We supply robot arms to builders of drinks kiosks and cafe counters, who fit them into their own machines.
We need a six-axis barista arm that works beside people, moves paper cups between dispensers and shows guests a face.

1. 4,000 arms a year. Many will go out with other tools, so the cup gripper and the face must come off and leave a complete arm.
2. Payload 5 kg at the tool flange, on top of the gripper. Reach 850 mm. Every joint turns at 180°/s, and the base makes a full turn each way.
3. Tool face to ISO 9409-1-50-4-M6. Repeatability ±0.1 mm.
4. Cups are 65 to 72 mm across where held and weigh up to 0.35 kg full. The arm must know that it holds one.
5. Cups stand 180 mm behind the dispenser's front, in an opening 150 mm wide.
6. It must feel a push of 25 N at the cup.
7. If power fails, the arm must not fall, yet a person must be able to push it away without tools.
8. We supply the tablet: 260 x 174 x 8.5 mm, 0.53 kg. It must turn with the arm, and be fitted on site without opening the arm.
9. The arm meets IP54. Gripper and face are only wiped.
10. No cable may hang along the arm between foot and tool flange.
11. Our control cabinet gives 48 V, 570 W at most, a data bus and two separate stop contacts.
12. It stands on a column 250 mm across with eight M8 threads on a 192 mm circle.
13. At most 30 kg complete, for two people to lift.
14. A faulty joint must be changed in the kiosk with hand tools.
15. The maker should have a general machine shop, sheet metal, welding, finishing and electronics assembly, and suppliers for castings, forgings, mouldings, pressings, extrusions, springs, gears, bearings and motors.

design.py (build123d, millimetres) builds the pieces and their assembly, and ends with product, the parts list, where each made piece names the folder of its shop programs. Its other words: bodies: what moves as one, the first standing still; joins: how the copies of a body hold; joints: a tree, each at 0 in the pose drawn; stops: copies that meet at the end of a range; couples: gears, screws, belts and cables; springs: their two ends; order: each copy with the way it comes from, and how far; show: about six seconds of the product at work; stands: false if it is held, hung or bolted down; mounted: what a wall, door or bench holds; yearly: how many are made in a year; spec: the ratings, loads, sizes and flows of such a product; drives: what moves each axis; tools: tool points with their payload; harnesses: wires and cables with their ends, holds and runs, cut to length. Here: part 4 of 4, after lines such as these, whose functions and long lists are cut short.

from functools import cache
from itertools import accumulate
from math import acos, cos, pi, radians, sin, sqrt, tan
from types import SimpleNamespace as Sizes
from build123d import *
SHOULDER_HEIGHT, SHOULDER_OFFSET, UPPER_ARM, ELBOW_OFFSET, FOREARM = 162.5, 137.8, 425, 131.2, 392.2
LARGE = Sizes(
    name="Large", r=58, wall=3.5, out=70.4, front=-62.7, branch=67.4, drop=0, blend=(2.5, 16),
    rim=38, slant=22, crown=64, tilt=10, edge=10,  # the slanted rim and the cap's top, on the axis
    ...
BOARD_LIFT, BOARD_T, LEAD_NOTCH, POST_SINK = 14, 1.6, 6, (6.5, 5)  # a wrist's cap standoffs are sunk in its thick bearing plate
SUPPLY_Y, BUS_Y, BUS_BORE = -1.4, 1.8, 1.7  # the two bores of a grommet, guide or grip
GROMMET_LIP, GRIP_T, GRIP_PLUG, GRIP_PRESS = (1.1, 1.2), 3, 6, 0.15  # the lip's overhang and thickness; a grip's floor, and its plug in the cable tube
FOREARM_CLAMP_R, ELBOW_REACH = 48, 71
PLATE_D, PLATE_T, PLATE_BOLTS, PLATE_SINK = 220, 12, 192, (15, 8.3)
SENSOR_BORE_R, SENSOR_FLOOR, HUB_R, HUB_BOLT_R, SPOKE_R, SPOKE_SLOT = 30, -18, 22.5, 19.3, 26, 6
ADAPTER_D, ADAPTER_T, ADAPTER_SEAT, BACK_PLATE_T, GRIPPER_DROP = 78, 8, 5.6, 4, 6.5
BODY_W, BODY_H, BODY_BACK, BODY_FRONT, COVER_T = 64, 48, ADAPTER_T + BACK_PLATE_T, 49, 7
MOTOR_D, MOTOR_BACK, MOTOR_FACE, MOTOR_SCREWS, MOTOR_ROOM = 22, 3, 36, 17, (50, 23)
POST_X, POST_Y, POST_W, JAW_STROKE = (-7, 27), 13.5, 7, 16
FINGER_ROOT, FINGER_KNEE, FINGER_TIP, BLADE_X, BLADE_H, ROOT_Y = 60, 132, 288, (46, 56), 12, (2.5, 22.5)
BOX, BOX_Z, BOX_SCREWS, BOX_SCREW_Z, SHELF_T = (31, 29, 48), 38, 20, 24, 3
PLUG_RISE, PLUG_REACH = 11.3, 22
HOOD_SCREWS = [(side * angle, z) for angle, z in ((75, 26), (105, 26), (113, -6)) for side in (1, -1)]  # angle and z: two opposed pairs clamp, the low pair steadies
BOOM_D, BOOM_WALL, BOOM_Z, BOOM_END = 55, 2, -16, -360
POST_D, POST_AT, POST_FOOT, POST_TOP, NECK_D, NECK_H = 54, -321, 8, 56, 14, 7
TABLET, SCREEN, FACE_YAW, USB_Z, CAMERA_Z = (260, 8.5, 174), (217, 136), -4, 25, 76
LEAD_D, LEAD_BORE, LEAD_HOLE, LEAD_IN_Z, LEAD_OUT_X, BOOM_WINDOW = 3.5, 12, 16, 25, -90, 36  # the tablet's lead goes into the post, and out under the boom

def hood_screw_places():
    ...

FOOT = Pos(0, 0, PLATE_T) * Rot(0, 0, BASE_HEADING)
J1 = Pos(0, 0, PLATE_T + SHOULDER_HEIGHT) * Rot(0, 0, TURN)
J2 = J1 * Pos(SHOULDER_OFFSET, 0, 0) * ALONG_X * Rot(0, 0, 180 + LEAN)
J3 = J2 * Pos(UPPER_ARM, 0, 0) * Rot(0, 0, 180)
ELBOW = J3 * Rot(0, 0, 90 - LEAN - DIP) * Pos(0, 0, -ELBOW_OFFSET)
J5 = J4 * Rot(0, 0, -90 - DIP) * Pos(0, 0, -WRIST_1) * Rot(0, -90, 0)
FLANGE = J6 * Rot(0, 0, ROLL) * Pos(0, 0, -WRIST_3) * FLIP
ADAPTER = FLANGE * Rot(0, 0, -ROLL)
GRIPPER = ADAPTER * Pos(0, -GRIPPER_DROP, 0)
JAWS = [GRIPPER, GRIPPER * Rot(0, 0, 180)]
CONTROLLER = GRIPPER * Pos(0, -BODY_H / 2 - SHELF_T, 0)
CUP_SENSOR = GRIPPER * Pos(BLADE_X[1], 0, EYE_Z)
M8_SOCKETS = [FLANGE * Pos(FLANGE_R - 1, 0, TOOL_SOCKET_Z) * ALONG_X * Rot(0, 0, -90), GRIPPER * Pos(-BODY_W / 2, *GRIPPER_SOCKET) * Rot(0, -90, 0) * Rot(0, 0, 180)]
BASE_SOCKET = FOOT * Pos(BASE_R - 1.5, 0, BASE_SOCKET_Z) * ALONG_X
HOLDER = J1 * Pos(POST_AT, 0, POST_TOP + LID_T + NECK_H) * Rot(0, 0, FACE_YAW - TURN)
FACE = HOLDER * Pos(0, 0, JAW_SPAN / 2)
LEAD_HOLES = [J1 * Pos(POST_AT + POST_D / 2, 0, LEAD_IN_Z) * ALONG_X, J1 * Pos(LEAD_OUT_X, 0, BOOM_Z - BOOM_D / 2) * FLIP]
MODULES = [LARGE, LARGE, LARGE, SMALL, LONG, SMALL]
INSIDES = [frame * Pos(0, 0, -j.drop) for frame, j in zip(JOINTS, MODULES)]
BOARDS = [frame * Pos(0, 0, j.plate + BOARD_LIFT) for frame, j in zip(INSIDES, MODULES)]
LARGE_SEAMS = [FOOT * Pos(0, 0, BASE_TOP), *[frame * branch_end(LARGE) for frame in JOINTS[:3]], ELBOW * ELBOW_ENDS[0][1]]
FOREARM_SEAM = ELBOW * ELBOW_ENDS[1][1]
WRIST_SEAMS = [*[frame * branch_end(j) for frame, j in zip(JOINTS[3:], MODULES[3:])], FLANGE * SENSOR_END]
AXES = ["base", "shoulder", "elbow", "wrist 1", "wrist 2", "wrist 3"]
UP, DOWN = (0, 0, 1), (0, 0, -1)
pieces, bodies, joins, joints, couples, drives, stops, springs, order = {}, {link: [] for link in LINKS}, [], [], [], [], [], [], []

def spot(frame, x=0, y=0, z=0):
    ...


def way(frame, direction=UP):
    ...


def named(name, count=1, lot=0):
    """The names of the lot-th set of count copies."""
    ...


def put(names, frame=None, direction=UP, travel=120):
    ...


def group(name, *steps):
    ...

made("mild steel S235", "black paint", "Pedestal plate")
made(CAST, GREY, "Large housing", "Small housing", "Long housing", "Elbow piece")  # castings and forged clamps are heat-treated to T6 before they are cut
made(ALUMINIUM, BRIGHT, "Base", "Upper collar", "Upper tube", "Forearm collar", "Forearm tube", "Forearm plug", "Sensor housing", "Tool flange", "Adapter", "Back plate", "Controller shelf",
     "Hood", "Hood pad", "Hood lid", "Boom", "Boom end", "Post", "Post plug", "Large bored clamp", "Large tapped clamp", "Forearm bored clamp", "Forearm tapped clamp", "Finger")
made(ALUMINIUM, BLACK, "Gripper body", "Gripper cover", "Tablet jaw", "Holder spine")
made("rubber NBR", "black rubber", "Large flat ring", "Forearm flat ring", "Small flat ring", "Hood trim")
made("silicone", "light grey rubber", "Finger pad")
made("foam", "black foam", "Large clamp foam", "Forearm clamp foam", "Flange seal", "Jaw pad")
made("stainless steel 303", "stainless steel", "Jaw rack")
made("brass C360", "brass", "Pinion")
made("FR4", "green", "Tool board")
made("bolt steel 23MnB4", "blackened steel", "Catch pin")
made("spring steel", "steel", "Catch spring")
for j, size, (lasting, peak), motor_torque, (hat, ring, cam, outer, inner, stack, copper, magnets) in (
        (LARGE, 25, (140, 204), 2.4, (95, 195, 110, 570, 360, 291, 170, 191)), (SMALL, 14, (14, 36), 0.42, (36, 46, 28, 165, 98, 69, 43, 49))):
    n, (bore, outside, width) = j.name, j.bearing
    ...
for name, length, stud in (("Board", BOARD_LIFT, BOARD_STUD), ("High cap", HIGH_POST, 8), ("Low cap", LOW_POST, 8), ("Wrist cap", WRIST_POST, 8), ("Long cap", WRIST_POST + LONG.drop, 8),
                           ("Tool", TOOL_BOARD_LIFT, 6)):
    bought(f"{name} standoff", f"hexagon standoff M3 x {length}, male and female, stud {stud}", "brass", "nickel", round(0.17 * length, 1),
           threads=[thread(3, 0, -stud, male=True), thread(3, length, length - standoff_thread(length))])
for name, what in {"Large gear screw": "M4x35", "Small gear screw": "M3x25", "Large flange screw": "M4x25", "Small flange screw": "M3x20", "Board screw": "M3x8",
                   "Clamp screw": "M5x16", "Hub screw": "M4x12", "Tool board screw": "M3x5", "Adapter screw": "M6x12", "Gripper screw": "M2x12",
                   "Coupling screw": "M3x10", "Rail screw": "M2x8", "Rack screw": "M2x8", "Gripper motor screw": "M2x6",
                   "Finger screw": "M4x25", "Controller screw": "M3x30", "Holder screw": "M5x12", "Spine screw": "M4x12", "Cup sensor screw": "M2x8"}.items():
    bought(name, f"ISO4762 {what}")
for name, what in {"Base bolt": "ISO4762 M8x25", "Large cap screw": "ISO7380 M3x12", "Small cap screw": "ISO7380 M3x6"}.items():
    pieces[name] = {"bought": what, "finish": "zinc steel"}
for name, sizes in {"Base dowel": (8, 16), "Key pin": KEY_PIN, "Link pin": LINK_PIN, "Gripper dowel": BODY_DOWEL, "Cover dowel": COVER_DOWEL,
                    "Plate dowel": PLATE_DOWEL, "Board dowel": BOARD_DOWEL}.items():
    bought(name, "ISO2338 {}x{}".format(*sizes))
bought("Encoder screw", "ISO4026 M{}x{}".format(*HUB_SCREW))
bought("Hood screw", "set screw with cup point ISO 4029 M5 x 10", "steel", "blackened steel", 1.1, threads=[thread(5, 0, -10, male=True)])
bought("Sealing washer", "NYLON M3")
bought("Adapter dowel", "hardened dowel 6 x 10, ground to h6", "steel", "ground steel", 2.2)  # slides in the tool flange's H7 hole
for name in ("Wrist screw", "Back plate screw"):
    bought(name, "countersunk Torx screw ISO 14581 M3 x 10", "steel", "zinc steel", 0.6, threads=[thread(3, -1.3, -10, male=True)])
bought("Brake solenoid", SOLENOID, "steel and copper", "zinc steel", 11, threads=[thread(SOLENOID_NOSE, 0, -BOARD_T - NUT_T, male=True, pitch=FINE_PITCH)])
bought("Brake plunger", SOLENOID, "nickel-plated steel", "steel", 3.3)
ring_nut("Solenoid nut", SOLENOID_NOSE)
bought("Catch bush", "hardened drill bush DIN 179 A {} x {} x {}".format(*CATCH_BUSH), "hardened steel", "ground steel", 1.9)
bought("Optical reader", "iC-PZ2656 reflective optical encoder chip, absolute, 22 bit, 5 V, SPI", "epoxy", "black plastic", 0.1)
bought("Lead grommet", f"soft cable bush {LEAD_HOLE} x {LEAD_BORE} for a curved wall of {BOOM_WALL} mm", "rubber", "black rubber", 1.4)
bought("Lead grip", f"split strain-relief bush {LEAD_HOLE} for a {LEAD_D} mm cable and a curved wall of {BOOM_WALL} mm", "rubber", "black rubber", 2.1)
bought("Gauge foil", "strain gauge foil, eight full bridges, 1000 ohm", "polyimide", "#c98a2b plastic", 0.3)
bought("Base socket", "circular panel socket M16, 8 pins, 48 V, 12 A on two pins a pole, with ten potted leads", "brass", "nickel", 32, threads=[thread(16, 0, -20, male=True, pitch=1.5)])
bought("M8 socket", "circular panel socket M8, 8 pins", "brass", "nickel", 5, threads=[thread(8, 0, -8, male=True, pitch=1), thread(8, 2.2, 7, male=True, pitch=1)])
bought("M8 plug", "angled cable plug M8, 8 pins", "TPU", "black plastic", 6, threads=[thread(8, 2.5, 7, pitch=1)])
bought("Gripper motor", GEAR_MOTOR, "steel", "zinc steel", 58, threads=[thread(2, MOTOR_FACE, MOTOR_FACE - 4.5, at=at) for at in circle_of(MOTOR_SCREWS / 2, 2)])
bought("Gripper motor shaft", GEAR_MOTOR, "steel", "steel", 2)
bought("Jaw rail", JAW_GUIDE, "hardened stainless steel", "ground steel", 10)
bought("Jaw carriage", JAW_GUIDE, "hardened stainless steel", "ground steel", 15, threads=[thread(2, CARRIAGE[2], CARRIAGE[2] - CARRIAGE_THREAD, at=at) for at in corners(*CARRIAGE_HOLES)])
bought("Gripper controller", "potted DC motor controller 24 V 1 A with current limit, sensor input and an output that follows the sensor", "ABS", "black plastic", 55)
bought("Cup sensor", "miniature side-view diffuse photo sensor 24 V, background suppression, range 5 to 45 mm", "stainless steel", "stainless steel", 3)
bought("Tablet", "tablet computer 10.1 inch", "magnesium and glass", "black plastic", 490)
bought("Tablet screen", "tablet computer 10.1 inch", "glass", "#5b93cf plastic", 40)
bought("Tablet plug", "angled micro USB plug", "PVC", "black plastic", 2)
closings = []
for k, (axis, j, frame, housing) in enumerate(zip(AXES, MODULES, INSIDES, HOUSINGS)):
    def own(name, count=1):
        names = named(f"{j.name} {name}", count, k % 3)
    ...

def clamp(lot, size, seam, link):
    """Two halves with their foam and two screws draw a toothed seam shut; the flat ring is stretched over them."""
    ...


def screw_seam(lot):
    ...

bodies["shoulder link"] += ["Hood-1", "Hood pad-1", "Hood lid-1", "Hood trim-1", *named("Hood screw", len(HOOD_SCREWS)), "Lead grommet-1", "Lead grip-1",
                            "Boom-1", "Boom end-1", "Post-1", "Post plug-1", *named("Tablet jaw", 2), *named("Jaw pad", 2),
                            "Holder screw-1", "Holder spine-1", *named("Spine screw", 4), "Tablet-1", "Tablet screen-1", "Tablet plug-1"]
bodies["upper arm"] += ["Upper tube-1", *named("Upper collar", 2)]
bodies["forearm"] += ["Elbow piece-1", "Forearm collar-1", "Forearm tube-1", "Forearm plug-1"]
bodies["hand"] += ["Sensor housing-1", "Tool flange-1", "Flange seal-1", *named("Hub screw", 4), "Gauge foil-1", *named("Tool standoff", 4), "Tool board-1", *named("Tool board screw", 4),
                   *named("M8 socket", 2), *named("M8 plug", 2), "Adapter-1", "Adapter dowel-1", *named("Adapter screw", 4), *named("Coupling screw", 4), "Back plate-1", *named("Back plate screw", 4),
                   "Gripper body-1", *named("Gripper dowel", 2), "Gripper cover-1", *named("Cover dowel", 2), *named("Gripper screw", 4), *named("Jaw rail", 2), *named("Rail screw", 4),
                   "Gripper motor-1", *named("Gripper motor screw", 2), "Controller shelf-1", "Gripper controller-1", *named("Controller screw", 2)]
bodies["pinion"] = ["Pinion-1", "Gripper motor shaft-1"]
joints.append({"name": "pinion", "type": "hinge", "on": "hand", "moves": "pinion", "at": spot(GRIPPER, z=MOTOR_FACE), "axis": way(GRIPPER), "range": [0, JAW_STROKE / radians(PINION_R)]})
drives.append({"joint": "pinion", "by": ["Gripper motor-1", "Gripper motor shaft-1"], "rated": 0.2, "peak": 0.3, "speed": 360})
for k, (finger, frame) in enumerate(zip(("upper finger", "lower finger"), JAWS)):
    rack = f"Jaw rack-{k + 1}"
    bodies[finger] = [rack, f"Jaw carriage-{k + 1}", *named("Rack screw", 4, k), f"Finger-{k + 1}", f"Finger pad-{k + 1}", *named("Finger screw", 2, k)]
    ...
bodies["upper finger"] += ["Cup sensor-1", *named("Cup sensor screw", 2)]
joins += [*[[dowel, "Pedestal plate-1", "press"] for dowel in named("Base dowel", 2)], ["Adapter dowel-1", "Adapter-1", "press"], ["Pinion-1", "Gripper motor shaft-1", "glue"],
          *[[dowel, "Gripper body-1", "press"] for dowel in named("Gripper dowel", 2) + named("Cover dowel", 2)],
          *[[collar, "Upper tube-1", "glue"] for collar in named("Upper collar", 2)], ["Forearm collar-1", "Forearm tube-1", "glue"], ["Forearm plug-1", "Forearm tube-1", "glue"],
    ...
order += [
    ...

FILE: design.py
    # The gripper is built and tried on the bench, with its fingers, sensor and controller.
    group("gripper", put("Gripper body-1"), put(named("Gripper dowel", 2), GRIPPER, DOWN, 15), put(named("Cover dowel", 2), GRIPPER, travel=10),
          put(["Gripper motor-1", "Gripper motor shaft-1"], GRIPPER, DOWN, 50), put(named("Gripper motor screw", 2), GRIPPER, travel=25), put("M8 socket-2", M8_SOCKETS[1], travel=15),
          *[step for k, frame in enumerate(JAWS, 1) for step in (
              put([f"Jaw rail-{k}", f"Jaw carriage-{k}"], GRIPPER, travel=25), put(f"Rail screw-{2 * k - 1}", GRIPPER, travel=25),
              {**put(f"Rail screw-{2 * k}", GRIPPER, travel=25), "aside": {f"Jaw carriage-{k}": way(frame, (-JAW_STROKE, 0, 0))}})],
          *[put(names, GRIPPER, travel=60) for names in ("Pinion-1", named("Jaw rack", 2), named("Rack screw", 8), "Gripper cover-1", named("Gripper screw", 4))],
          put("Back plate-1", GRIPPER, DOWN, 25), put(named("Back plate screw", 4), GRIPPER, DOWN, 25), *[put(names, GRIPPER, travel=60) for names in (named("Finger", 2), named("Finger screw", 4))],
          *[put(f"Finger pad-{k + 1}", frame, (-1, 0, 0), 10) for k, frame in enumerate(JAWS)], *[put(names, GRIPPER, (1, 0, 0), 12) for names in ("Cup sensor-1", named("Cup sensor screw", 2))],
          *[put(names, GRIPPER, (0, -1, 0), 45) for names in ("Controller shelf-1", "Gripper controller-1", named("Controller screw", 2))]),
    group("display arm", put("Hood-1"), put("Hood pad-1", J1, DOWN, 40), put("Hood lid-1", J1, travel=60),
          put("Boom-1", J1, (-1, 0, 0), 30), put("Boom end-1", J1, (-1, 0, 0), 20), put("Post-1", J1, travel=40),
          put("Post plug-1", J1, travel=20), put("Hood trim-1", J1, (1, 0, -1), 20), *[put(name, hole, travel=10) for name, hole in zip(("Lead grommet-1", "Lead grip-1"), LEAD_HOLES)]),
    put("Pedestal plate-1"), put(named("Base dowel", 2), FOOT, travel=30), put("Base-1", FOOT, travel=30), put(named("Base bolt", 4), FOOT), put("Base socket-1", BASE_SOCKET, travel=30),
    put("@base joint", J1, travel=30), *clamp(0, "Large", LARGE_SEAMS[0], "foot"),
    put("@shoulder joint", J2, travel=30), *clamp(1, "Large", LARGE_SEAMS[1], "shoulder link"),
    put("@upper tube", LARGE_SEAMS[2], travel=30), *clamp(2, "Large", LARGE_SEAMS[2], "upper arm"),
    put("@elbow joint", LARGE_SEAMS[3], DOWN, 30), *clamp(3, "Large", LARGE_SEAMS[3], "upper arm"),
    put("Elbow piece-1", J3, DOWN, 30), *clamp(4, "Large", LARGE_SEAMS[4], "forearm"),
    put("@forearm tube", FOREARM_SEAM, travel=30), *clamp(5, "Forearm", FOREARM_SEAM, "forearm"),
    *[step for lot, name in enumerate(("wrist 1 joint", "wrist 2 joint", "wrist 3 joint", "sensing flange")) for step in (put(f"@{name}", WRIST_SEAMS[lot], DOWN, 20), *screw_seam(lot))],
    *closings,
    {"put": ["@display arm"], "path": [[0, 0, 35], way(J1, (-3.5, 0, 0)), [0, 0, 100]]},  # lowered with its saddle clear of the cap, until the trim sits on the branch
    *[put(screw, J1 * place, travel=12) for screw, place in zip(named("Hood screw", len(HOOD_SCREWS)), hood_screw_places())],
    *[put(name, HOLDER, travel=30) for name in ("Tablet jaw-1", "Holder screw-1", "Jaw pad-1")], put("Holder spine-1", HOLDER, (0, 1, 0), 20), put(named("Spine screw", 2), HOLDER, (0, 1, 0), 20),
    put(["Tablet-1", "Tablet screen-1"], HOLDER, travel=20), group("top jaw", put("Tablet jaw-2"), put("Jaw pad-2", HOLDER, DOWN, 10)), put("@top jaw", HOLDER, travel=20),
    put(named("Spine screw", 2, 1), HOLDER, (0, 1, 0), 20), put("Tablet plug-1", FACE, (-1, 0, 0), 15),
    group("adapter", put("Adapter-1"), put("Adapter dowel-1", FLANGE, DOWN, 15)),
    *[put(names, GRIPPER, travel=60) for names in ("@adapter", named("Adapter screw", 4), "@gripper", named("Coupling screw", 4))],
    *[put(f"M8 plug-{k + 1}", socket, travel=15) for k, socket in enumerate(M8_SOCKETS)]]

# ---------------------------------------------------------------- Wiring
# 48 V, an RS-485 pair and the two stop channels come from the control box (left out) to the base socket, and run from board to board through the hollow shafts.
# The box fuses the 48 V at 10 A, slow (12 A flow for seconds), and takes up the braking energy; its cable's screen earths the base through the socket's shell.
# Each pole is several fine cores, each on a 6 A pin of its own: three AWG22 as far as the elbow. There a slow 6.3 A fuse guards two AWG22 to wrist 1 (4.3 A, 8.5 for seconds).
# On each wrist's board a slow 4 A fuse guards the two AWG26 that go on (3 A, 5.8 for seconds, to wrist 2; 1.7 A to wrist 3; 0.4 A to the tool).
# The stop has two channels, from separate contacts of the box's safety relay. Either alone takes off the torque and lets every catch fall:
# RUN is 48 V, fused at 1 A. It alone feeds the solenoids and the gate drivers (12 V, 0.1 A), and no motor can feed it back.
# HALT is held to ground for running. Open, or chafed onto the 48 V, it shuts the buffer through which the processor reaches the gate drivers and the brake's switch.
# Every board reads both back. The box opens each in turn before a start, and switches the 48 V off if a board reports that the two disagree.
# The stop button first has the motors brake the arm (category 1); the relay opens both channels half a second later, whether they have or not.
# The 48 V and the box's dump stay on, so the encoders go on counting turns; a board stores the count when it sees the 48 V fall.
# A drive board makes 5 V, 0.2 A (encoder chips) with a switching converter, and from it 3.3 V (processor, bus).
# J5 feeds its motor. A large one takes 9.9 A rms, which at a standstill is up to 14 A in one phase (17.5 for seconds), on two AWG18 and two 10 A pins; a small one 1.9 A (3.8 for seconds).
# Its solenoid (0.25 A to pull, one joint after the other; pulsed to a quarter by Q7 to hold) and both encoder chips are soldered to it.
# The tool board, fused at 1 A, feeds the strain gauges (J3, J4; read up to 100 N and 15 N m) and makes 24 V, 0.6 A for the tool socket (J2). From there a lead feeds the gripper's controller,
# which drives the gear motor (0.3 A, limited to half for a grip of 10 N), reads the cup sensor and passes its state on by TOOL_IN while it grips. The tablet has its own 5 V, 2 A USB lead from under the counter.
DRIVE_BOARDS = [f"{j.name} drive board-{k % 3 + 1}" for k, j in enumerate(MODULES)]

PLUG_LEADS = {"Large": {"J1": 32, "J2": 23, "J3": 35, "J4": 21, "J5": 60, "J6": 32}, "Small": {"J1": 31, "J2": 21, "J3": 28, "J4": 27, "J5": 54}}  # free lengths
TWIST_SLACK = 4  # between guide and grip, for what the twist takes up
harnesses = []


def end(on, by, frame, place, out, **more):
    return {"on": on, "by": by, "at": spot(frame, *place), "out": way(frame, out), **more}


def stuck(on, frame, place, along, by="glue"):
    return {"by": by, "on": on, "at": spot(frame, *place), "along": way(frame, along)}


def through(frame, *places):
    return [spot(frame, *place) for place in places]


def board_side(k, ref, tag):
    """One of a board's plugs, and where its wires are held: in the grommet at the board's edge, or at both ends of the cable tube. These stay with their joint."""
    j, y, plug = MODULES[k], BUS_Y if ref in ("J2", "J4") else SUPPLY_Y, {"board": DRIVE_BOARDS[k], "ref": ref, "keyed": "each lead reaches only its own socket"}
    grommet, guide, grip = (f"{j.name} {name}-{k % 3 + 1}" for name in ("grommet", "wire guide", "wire grip"))
    lead, (low, high) = [f"{tag} plug", PLUG_LEADS[j.name][ref]], j.twist
    if ref in ("J3", "J4"):
        return Sizes(ends={lead[0]: plug}, way=[*lead, tag], holds={tag: {"by": grommet, "at": spot(BOARDS[k], j.way_r, y, BOARD_T / 2), "along": way(BOARDS[k])}})
    holds = {name: {"by": by, "at": spot(INSIDES[k], 0, y, z), "along": way(INSIDES[k]), "after": grip} for name, by, z in ((f"{tag} guide", guide, high + GRIP_T / 2), (tag, grip, low - GRIP_T / 2))}
    return Sizes(ends={lead[0]: {**plug, "fitted_in_place": j is not LARGE}}, way=[*lead, f"{tag} guide", high - low + TWIST_SLACK, tag], holds=holds)  # a wrist's wires are threaded with their contacts crimped on, and get their plugs afterwards


def socket_side(x):
    return Sizes(ends={"in": end("Base socket-1", "lead", BASE_SOCKET, (x, 0, -20), DOWN, row=way(FOOT, (0, 1, 0)), pitch=1.5)}, way=["in"], holds={})


def link_harness(name, after, near, middle, far, wires, cover=None):
    return {"name": name, "after": after, "ends": near.ends | far.ends, "holds": near.holds | far.holds,
            "runs": [{"via": [*near.way, *middle, *far.way[::-1]], **({"cover": cover} if cover else {})}],
            "wires": [[net, f"{near.way[0]}.{pin}", f"{far.way[0]}.{pin}", size, amps] for pin, (net, size, amps) in enumerate(wires, 1)]}


def power_wires(cores, gauge, amps, plus="+48V"):
    """The cores of a pole share its amps."""
    return [(net, f"AWG{gauge} PTFE flex {colour}", round(amps / cores, 2)) for net, colour in ((plus, "red"), ("GND", "black")) for _ in range(cores)]


def branch_way(k):
    """From under a board's edge into its housing's branch."""
    return through(INSIDES[k], (MODULES[k].way_r + 7, 0, MODULES[k].deck - 3))


# The bus is a lead of its own, twisted from plug to plug. Only fine-stranded PTFE wire crosses the joints, straight from guide to grip, where it is laid untwisted at the joint's zero.
# A turn each way is 2810 degrees a metre in a large joint (AWG22 bears 2990) and 3670 in a wrist (AWG26 bears 3950).
BUS_WIRES = [(net, f"AWG28 PTFE flex {colour}", amps) for net, colour, amps in (("RUN", "orange", 0.5), ("BUS_A", "white", 0.05), ("BUS_B", "black", 0.05), ("HALT", "violet", 0.02))]
FUSED = "ONWARD>+48V"
for k, (plugs, points, length, supply, after) in enumerate([
        ([(-2, "J1"), (2, "J2")], through(FOOT, (12, 0, 35)), 105, power_wires(3, 22, 10), "Large flat ring-1"),
        ([("J3", "J1"), ("J4", "J2")], [], 54, power_wires(3, 22, 10), "Large flat ring-2"),
        ([("J3", "J3"), ("J4", "J4")], branch_way(1) + through(J2, (UPPER_ARM / 2, 0, 0)) + branch_way(2), 402, power_wires(3, 22, 10), "Large flat ring-4"),
        ([("J6", "J3"), ("J2", "J4")], through(ELBOW, (18, 0, 18), (ELBOW_REACH, 0, 0), (FOREARM - ELBOW_REACH, 0, 0)) + branch_way(3), 430, power_wires(2, 22, 4.3, FUSED), "Small flat ring-1"),
        ([("J1", "J3"), ("J2", "J4")], through(J5, (40, 0, 0)), 65, power_wires(2, 26, 3, FUSED), "Small flat ring-2"),
        ([("J1", "J3"), ("J2", "J4")], [], 40, power_wires(2, 26, 1.7, FUSED), "Small flat ring-3")]):
    for kind, (first, last), wires, cover in zip(("Power", "Bus"), plugs, (supply, BUS_WIRES), ("braid" * (k in (2, 3)), "twisted")):
        near = board_side(k - 1, first, "in") if k else socket_side(first)
        harnesses.append(link_harness(f"{kind} to {AXES[k]}", after, near, [length, *points], board_side(k, last, "out"), wires, cover))

# The tool board has one plug for supply and bus, on a loop that is long enough to plug it before the flange goes on.
power, bus = (board_side(5, ref, tag) for ref, tag in (("J1", "power"), ("J2", "bus")))
harnesses.append({"name": "To tool", "after": "Small flat ring-3", "ends": power.ends | bus.ends | {"tool": {"board": "Tool board-1", "ref": "J1"}}, "holds": power.holds,
                  "runs": [power.way[:3], {"via": [*bus.way[:2], *power.way[2:], 65, "tool"], "cover": "twisted"}],
                  "wires": [[net, pin, f"tool.{k}", size, amps] for k, (pin, (net, size, amps))
                            in enumerate(zip([*(f"power plug.{pin}" for pin in (1, 2, 3, 4)), "bus plug.2", "bus plug.3"], power_wires(2, 26, 0.4, "ONWARD>FEED") + BUS_WIRES[1:3]), 1)]})
for k, (axis, j, frame) in enumerate(zip(AXES, MODULES, INSIDES)):
    cores, gauge, amps = (2, 18, 14) if j is LARGE else (1, 24, 1.9)
    leads = end(f"{j.name} windings-{k % 3 + 1}", "lead", frame, (0, j.lead_r, j.stack[1] + j.winding), UP, row=way(frame, (1, 0, 0)), pitch=1.5 / cores)
    harnesses.append({"name": f"{axis.capitalize()} motor", "after": leads["on"], "ends": {"motor": leads, "board": {"board": DRIVE_BOARDS[k], "ref": "J5", "after": f"@{axis} board"}},
                      "runs": [["motor", PLUG_LEADS[j.name]["J5"], *through(BOARDS[k], (0, j.lead_r + 4, -BOARD_LIFT), (0, j.lead_r + 3, 10)), "board"]],
                      "wires": [[phase, f"motor.{pin}", f"board.{pin}", f"AWG{gauge} PTFE {colour}", amps / cores]
                                for pin, (phase, colour) in enumerate(sorted([("U", "yellow"), ("V", "green"), ("W", "blue")] * cores), 1)]})

TOOL_PINS = [(5, ("+24V", "grey", 0.4)), (8, ("GND", "red", 0.4)), (7, ("TOOL_OUT", "blue", 0.01)), (4, ("TOOL_IN", "yellow", 0.01))]
MOTOR_PINS = list(enumerate((("MOTOR_A", "red", 0.3), ("MOTOR_B", "black", 0.3)), 1))
SENSOR_PINS = list(enumerate((("+24V", "brown", 0.02), ("GND", "blue", 0.02), ("CUP", "black", 0.01)), 1))
GAUGE_COLOURS = ("red", "white", "yellow", "green", "blue", "orange", "brown", "violet", "grey", "black")
RIGHT, LEFT, RIM_HOLDS = (1, 0, 0), (-1, 0, 0), range(25, 216, 38)
PLUG_ENDS = [end(f"M8 socket-{k + 1}", "M8 8", socket, (PLUG_REACH, 0, PLUG_RISE), RIGHT, drawn=f"M8 plug-{k + 1}") for k, socket in enumerate(M8_SOCKETS)]


def gauge_nets(half):
    """Each of the foil's two tails brings four bridges."""
    return ["EXCITE", *[f"{side}{4 * half + k}" for k in range(4) for side in ("PN", "NP")[k % 2]], "GND"]


def loose_wires(pins, size):
    return [[net, f"a.{pin}", f"b.{k}", f"{size} {colour}", amps] for k, (pin, (net, colour, amps)) in enumerate(pins, 1)]


def cable(pins, kind, d):
    return [{"kind": kind, "d": d, "from": "a", "to": "b", "cores": [[net, str(pin), str(k), colour, amps] for k, (pin, (net, colour, amps)) in enumerate(pins, 1)]}]


def on_rim(angle):
    return ADAPTER * Rot(0, 0, angle) * Pos(ADAPTER_D / 2 + 1.3, 0, ADAPTER_T + BACK_PLATE_T / 2)


BASE_LOOP = 580  # the tablet's lead hangs slack beside the foot, long enough to wind once round it each way
harnesses += [
    *[{"name": f"Strain gauges {half + 1}", "after": "Tool board screw-1", "runs": [["a", 35, spot(FLANGE, 0, side * (SPOKE_R - 2), -33), "b"]],
       "wires": loose_wires(list(enumerate(zip(gauge_nets(half), GAUGE_COLOURS, [0.01] * 10), 1)), "AWG32 PTFE"),
       "ends": {"a": end("Gauge foil-1", "lead", FLANGE, (0, side * (SPOKE_R - 1.5), SENSOR_FLOOR - 0.3), DOWN, row=way(FLANGE, (0, 1, 0)), pitch=0.7),
                "b": {"board": "Tool board-1", "ref": ref, "keyed": "each tail reaches only its own socket"}}} for half, (side, ref) in enumerate(((-1, "J3"), (1, "J4")))],
    {"name": "Tool socket", "after": "M8 socket-1", "wires": loose_wires(TOOL_PINS, "AWG28 PTFE"), "runs": [["a", 27, "b"]],
     "ends": {"a": end("M8 socket-1", "lead", M8_SOCKETS[0], (0, 0, -8), DOWN, pitch=1), "b": {"board": "Tool board-1", "ref": "J2", "fitted_in_place": True}}},
    {"name": "Gripper motor", "after": "M8 socket-2", "wires": loose_wires(MOTOR_PINS, "AWG28 PTFE"), "runs": [["a", 19, "b"]],
     "ends": {"a": end("M8 socket-2", "lead", M8_SOCKETS[1], (0, 0, -8), DOWN, pitch=1), "b": end("Gripper motor-1", "solder", GRIPPER, (-MOTOR_D / 2, 0, BODY_BACK + 4), LEFT, pitch=2)}},
    {"name": "Tool lead", "cables": cable(TOOL_PINS, "4x0.25 black cable", 4.4), "runs": [["a", 180, *through(GRIPPER, (80, -12, -17), (88, -36, 4), (70, -48, 21)), "b"]],
     "ends": {"a": PLUG_ENDS[0], "b": end("Gripper controller-1", "lead", CONTROLLER, (BOX[0] / 2, -18, 32), RIGHT)}},
    {"name": "Gripper lead", "cables": cable(MOTOR_PINS, "2x0.25 black cable", 3.4), "runs": [["a", 136, *through(GRIPPER, (-52, -22, -24), (-46, -50, 0)), "b"]],
     "ends": {"a": PLUG_ENDS[1], "b": end("Gripper controller-1", "lead", CONTROLLER, (-BOX[0] / 2, -17, 32), LEFT)}},
    {"name": "Cup sensor", "cables": cable(SENSOR_PINS, "3x0.08 red flex cable", 2.2),
     "ends": {"a": end("Cup sensor-1", "lead", CUP_SENSOR, (1.6, 0, -16), DOWN), "b": end("Gripper controller-1", "lead", CONTROLLER, (-BOX[0] / 2, -19, 17), LEFT)},
     "holds": {**{f"blade {z}": stuck("Finger-1", GRIPPER, (BLADE_X[1] + 1.3, 0, z), DOWN) for z in (230, FINGER_KNEE + 8)},
               **{f"rim {angle}": stuck("Back plate-1", on_rim(angle), (0, 0, 0), (0, 1, 0)) for angle in RIM_HOLDS}},  # clear tape
     "runs": [["a", 41, "blade 230", 91, f"blade {FINGER_KNEE + 8}", 162, *through(GRIPPER, (57, -8, 80), (46, -14, 30)), f"rim {RIM_HOLDS[0]}"],
              *[[f"rim {a}", 26.9, spot(on_rim((a + b) / 2)), f"rim {b}"] for a, b in zip(RIM_HOLDS, RIM_HOLDS[1:])], [f"rim {RIM_HOLDS[-1]}", 38, "b"]]},
    {"name": "Tablet", "cables": [{"kind": "black USB robot cable", "d": LEAD_D, "from": "a", "to": "b", "amps": 2}],
     "ends": {"a": end("Tablet-1", "micro USB", FACE, (-TABLET[0] / 2 - 3.5, 11.5, USB_Z), (0, 1, 0), drawn="Tablet plug-1"),
              "b": {"by": "open", "at": spot(FOOT, PLATE_D / 2 + 8, 18, 2 - PLATE_T), "out": way(FOOT)}},  # it goes down through the counter, beside the arm's own cable
     "holds": {"back": stuck("Tablet-1", FACE, (-85, TABLET[1] / 2 + 1.9, -65), (0.5, 0, -0.87), "tape"),
               "boom": {"by": "Lead grip-1", "at": spot(LEAD_HOLES[1], z=-BOOM_WALL / 2), "along": way(LEAD_HOLES[1])}},
     "runs": [["a", 120, "back", 440, *through(J1, (POST_AT + POST_D / 2 + 18, 0, LEAD_IN_Z + 12), (POST_AT + POST_D / 2, 0, LEAD_IN_Z), (POST_AT + 3, 0, BOOM_Z + BOOM_D / 2 - 6), (POST_AT + 30, 0, BOOM_Z - 15),
                                        (LEAD_OUT_X - 45, 0, BOOM_Z)),
               "boom", BASE_LOOP, *through(J1, (-86, -3, -90), (-75, -40, -148), (-90, -130, -165), (-80, -225, -150), (-5, -240, -125), (20, -155, -120)), "b"]]}]

product = {
    "name": "Barista robot arm", "yearly": 4000,  # of the arm; far fewer get this gripper and display
    "pieces": pieces, "bodies": bodies, "joins": joins, "joints": joints, "couples": couples, "drives": drives,
    "stops": stops, "springs": springs, "harnesses": harnesses, "order": order, "stands": False, "mounted": ["Pedestal plate-1"],
    "tools": [{"on": "Tool flange-1", "at": spot(FLANGE), "payload_kg": 5}],
    "spec": {"grams": 20600 + 3500 + 1200 + 1700,
             "volts": 48, "watts": 570, "ip": 54,  # only the arm is sealed, not the gripper or the display
             "work": [{"drive": "pinion", "by": "motor", "out": "upper finger", "travel": JAW_STROKE, "newtons": 10, "rated": 200}]},
    "show": [{"move": {"base": -35, "shoulder": -38, "elbow": 15, "wrist 1": -23, "wrist 2": 10}, "seconds": 1.4},
             {"move": {"pinion": 100}, "seconds": 0.8},
             {"move": {"base": -110, "shoulder": -20, "elbow": 28, "wrist 1": 8, "wrist 2": -45, "wrist 3": 15}, "seconds": 1.5},
             {"move": {"base": 20, "shoulder": -55, "elbow": 45, "wrist 1": -10, "wrist 2": -25, "wrist 3": 0}, "seconds": 1.8},
             {"move": {"pinion": 0}, "seconds": 0.8},
             {"move": {"base": 0, "shoulder": 0, "elbow": 0, "wrist 1": 0, "wrist 2": 0}, "seconds": 1.2}]}
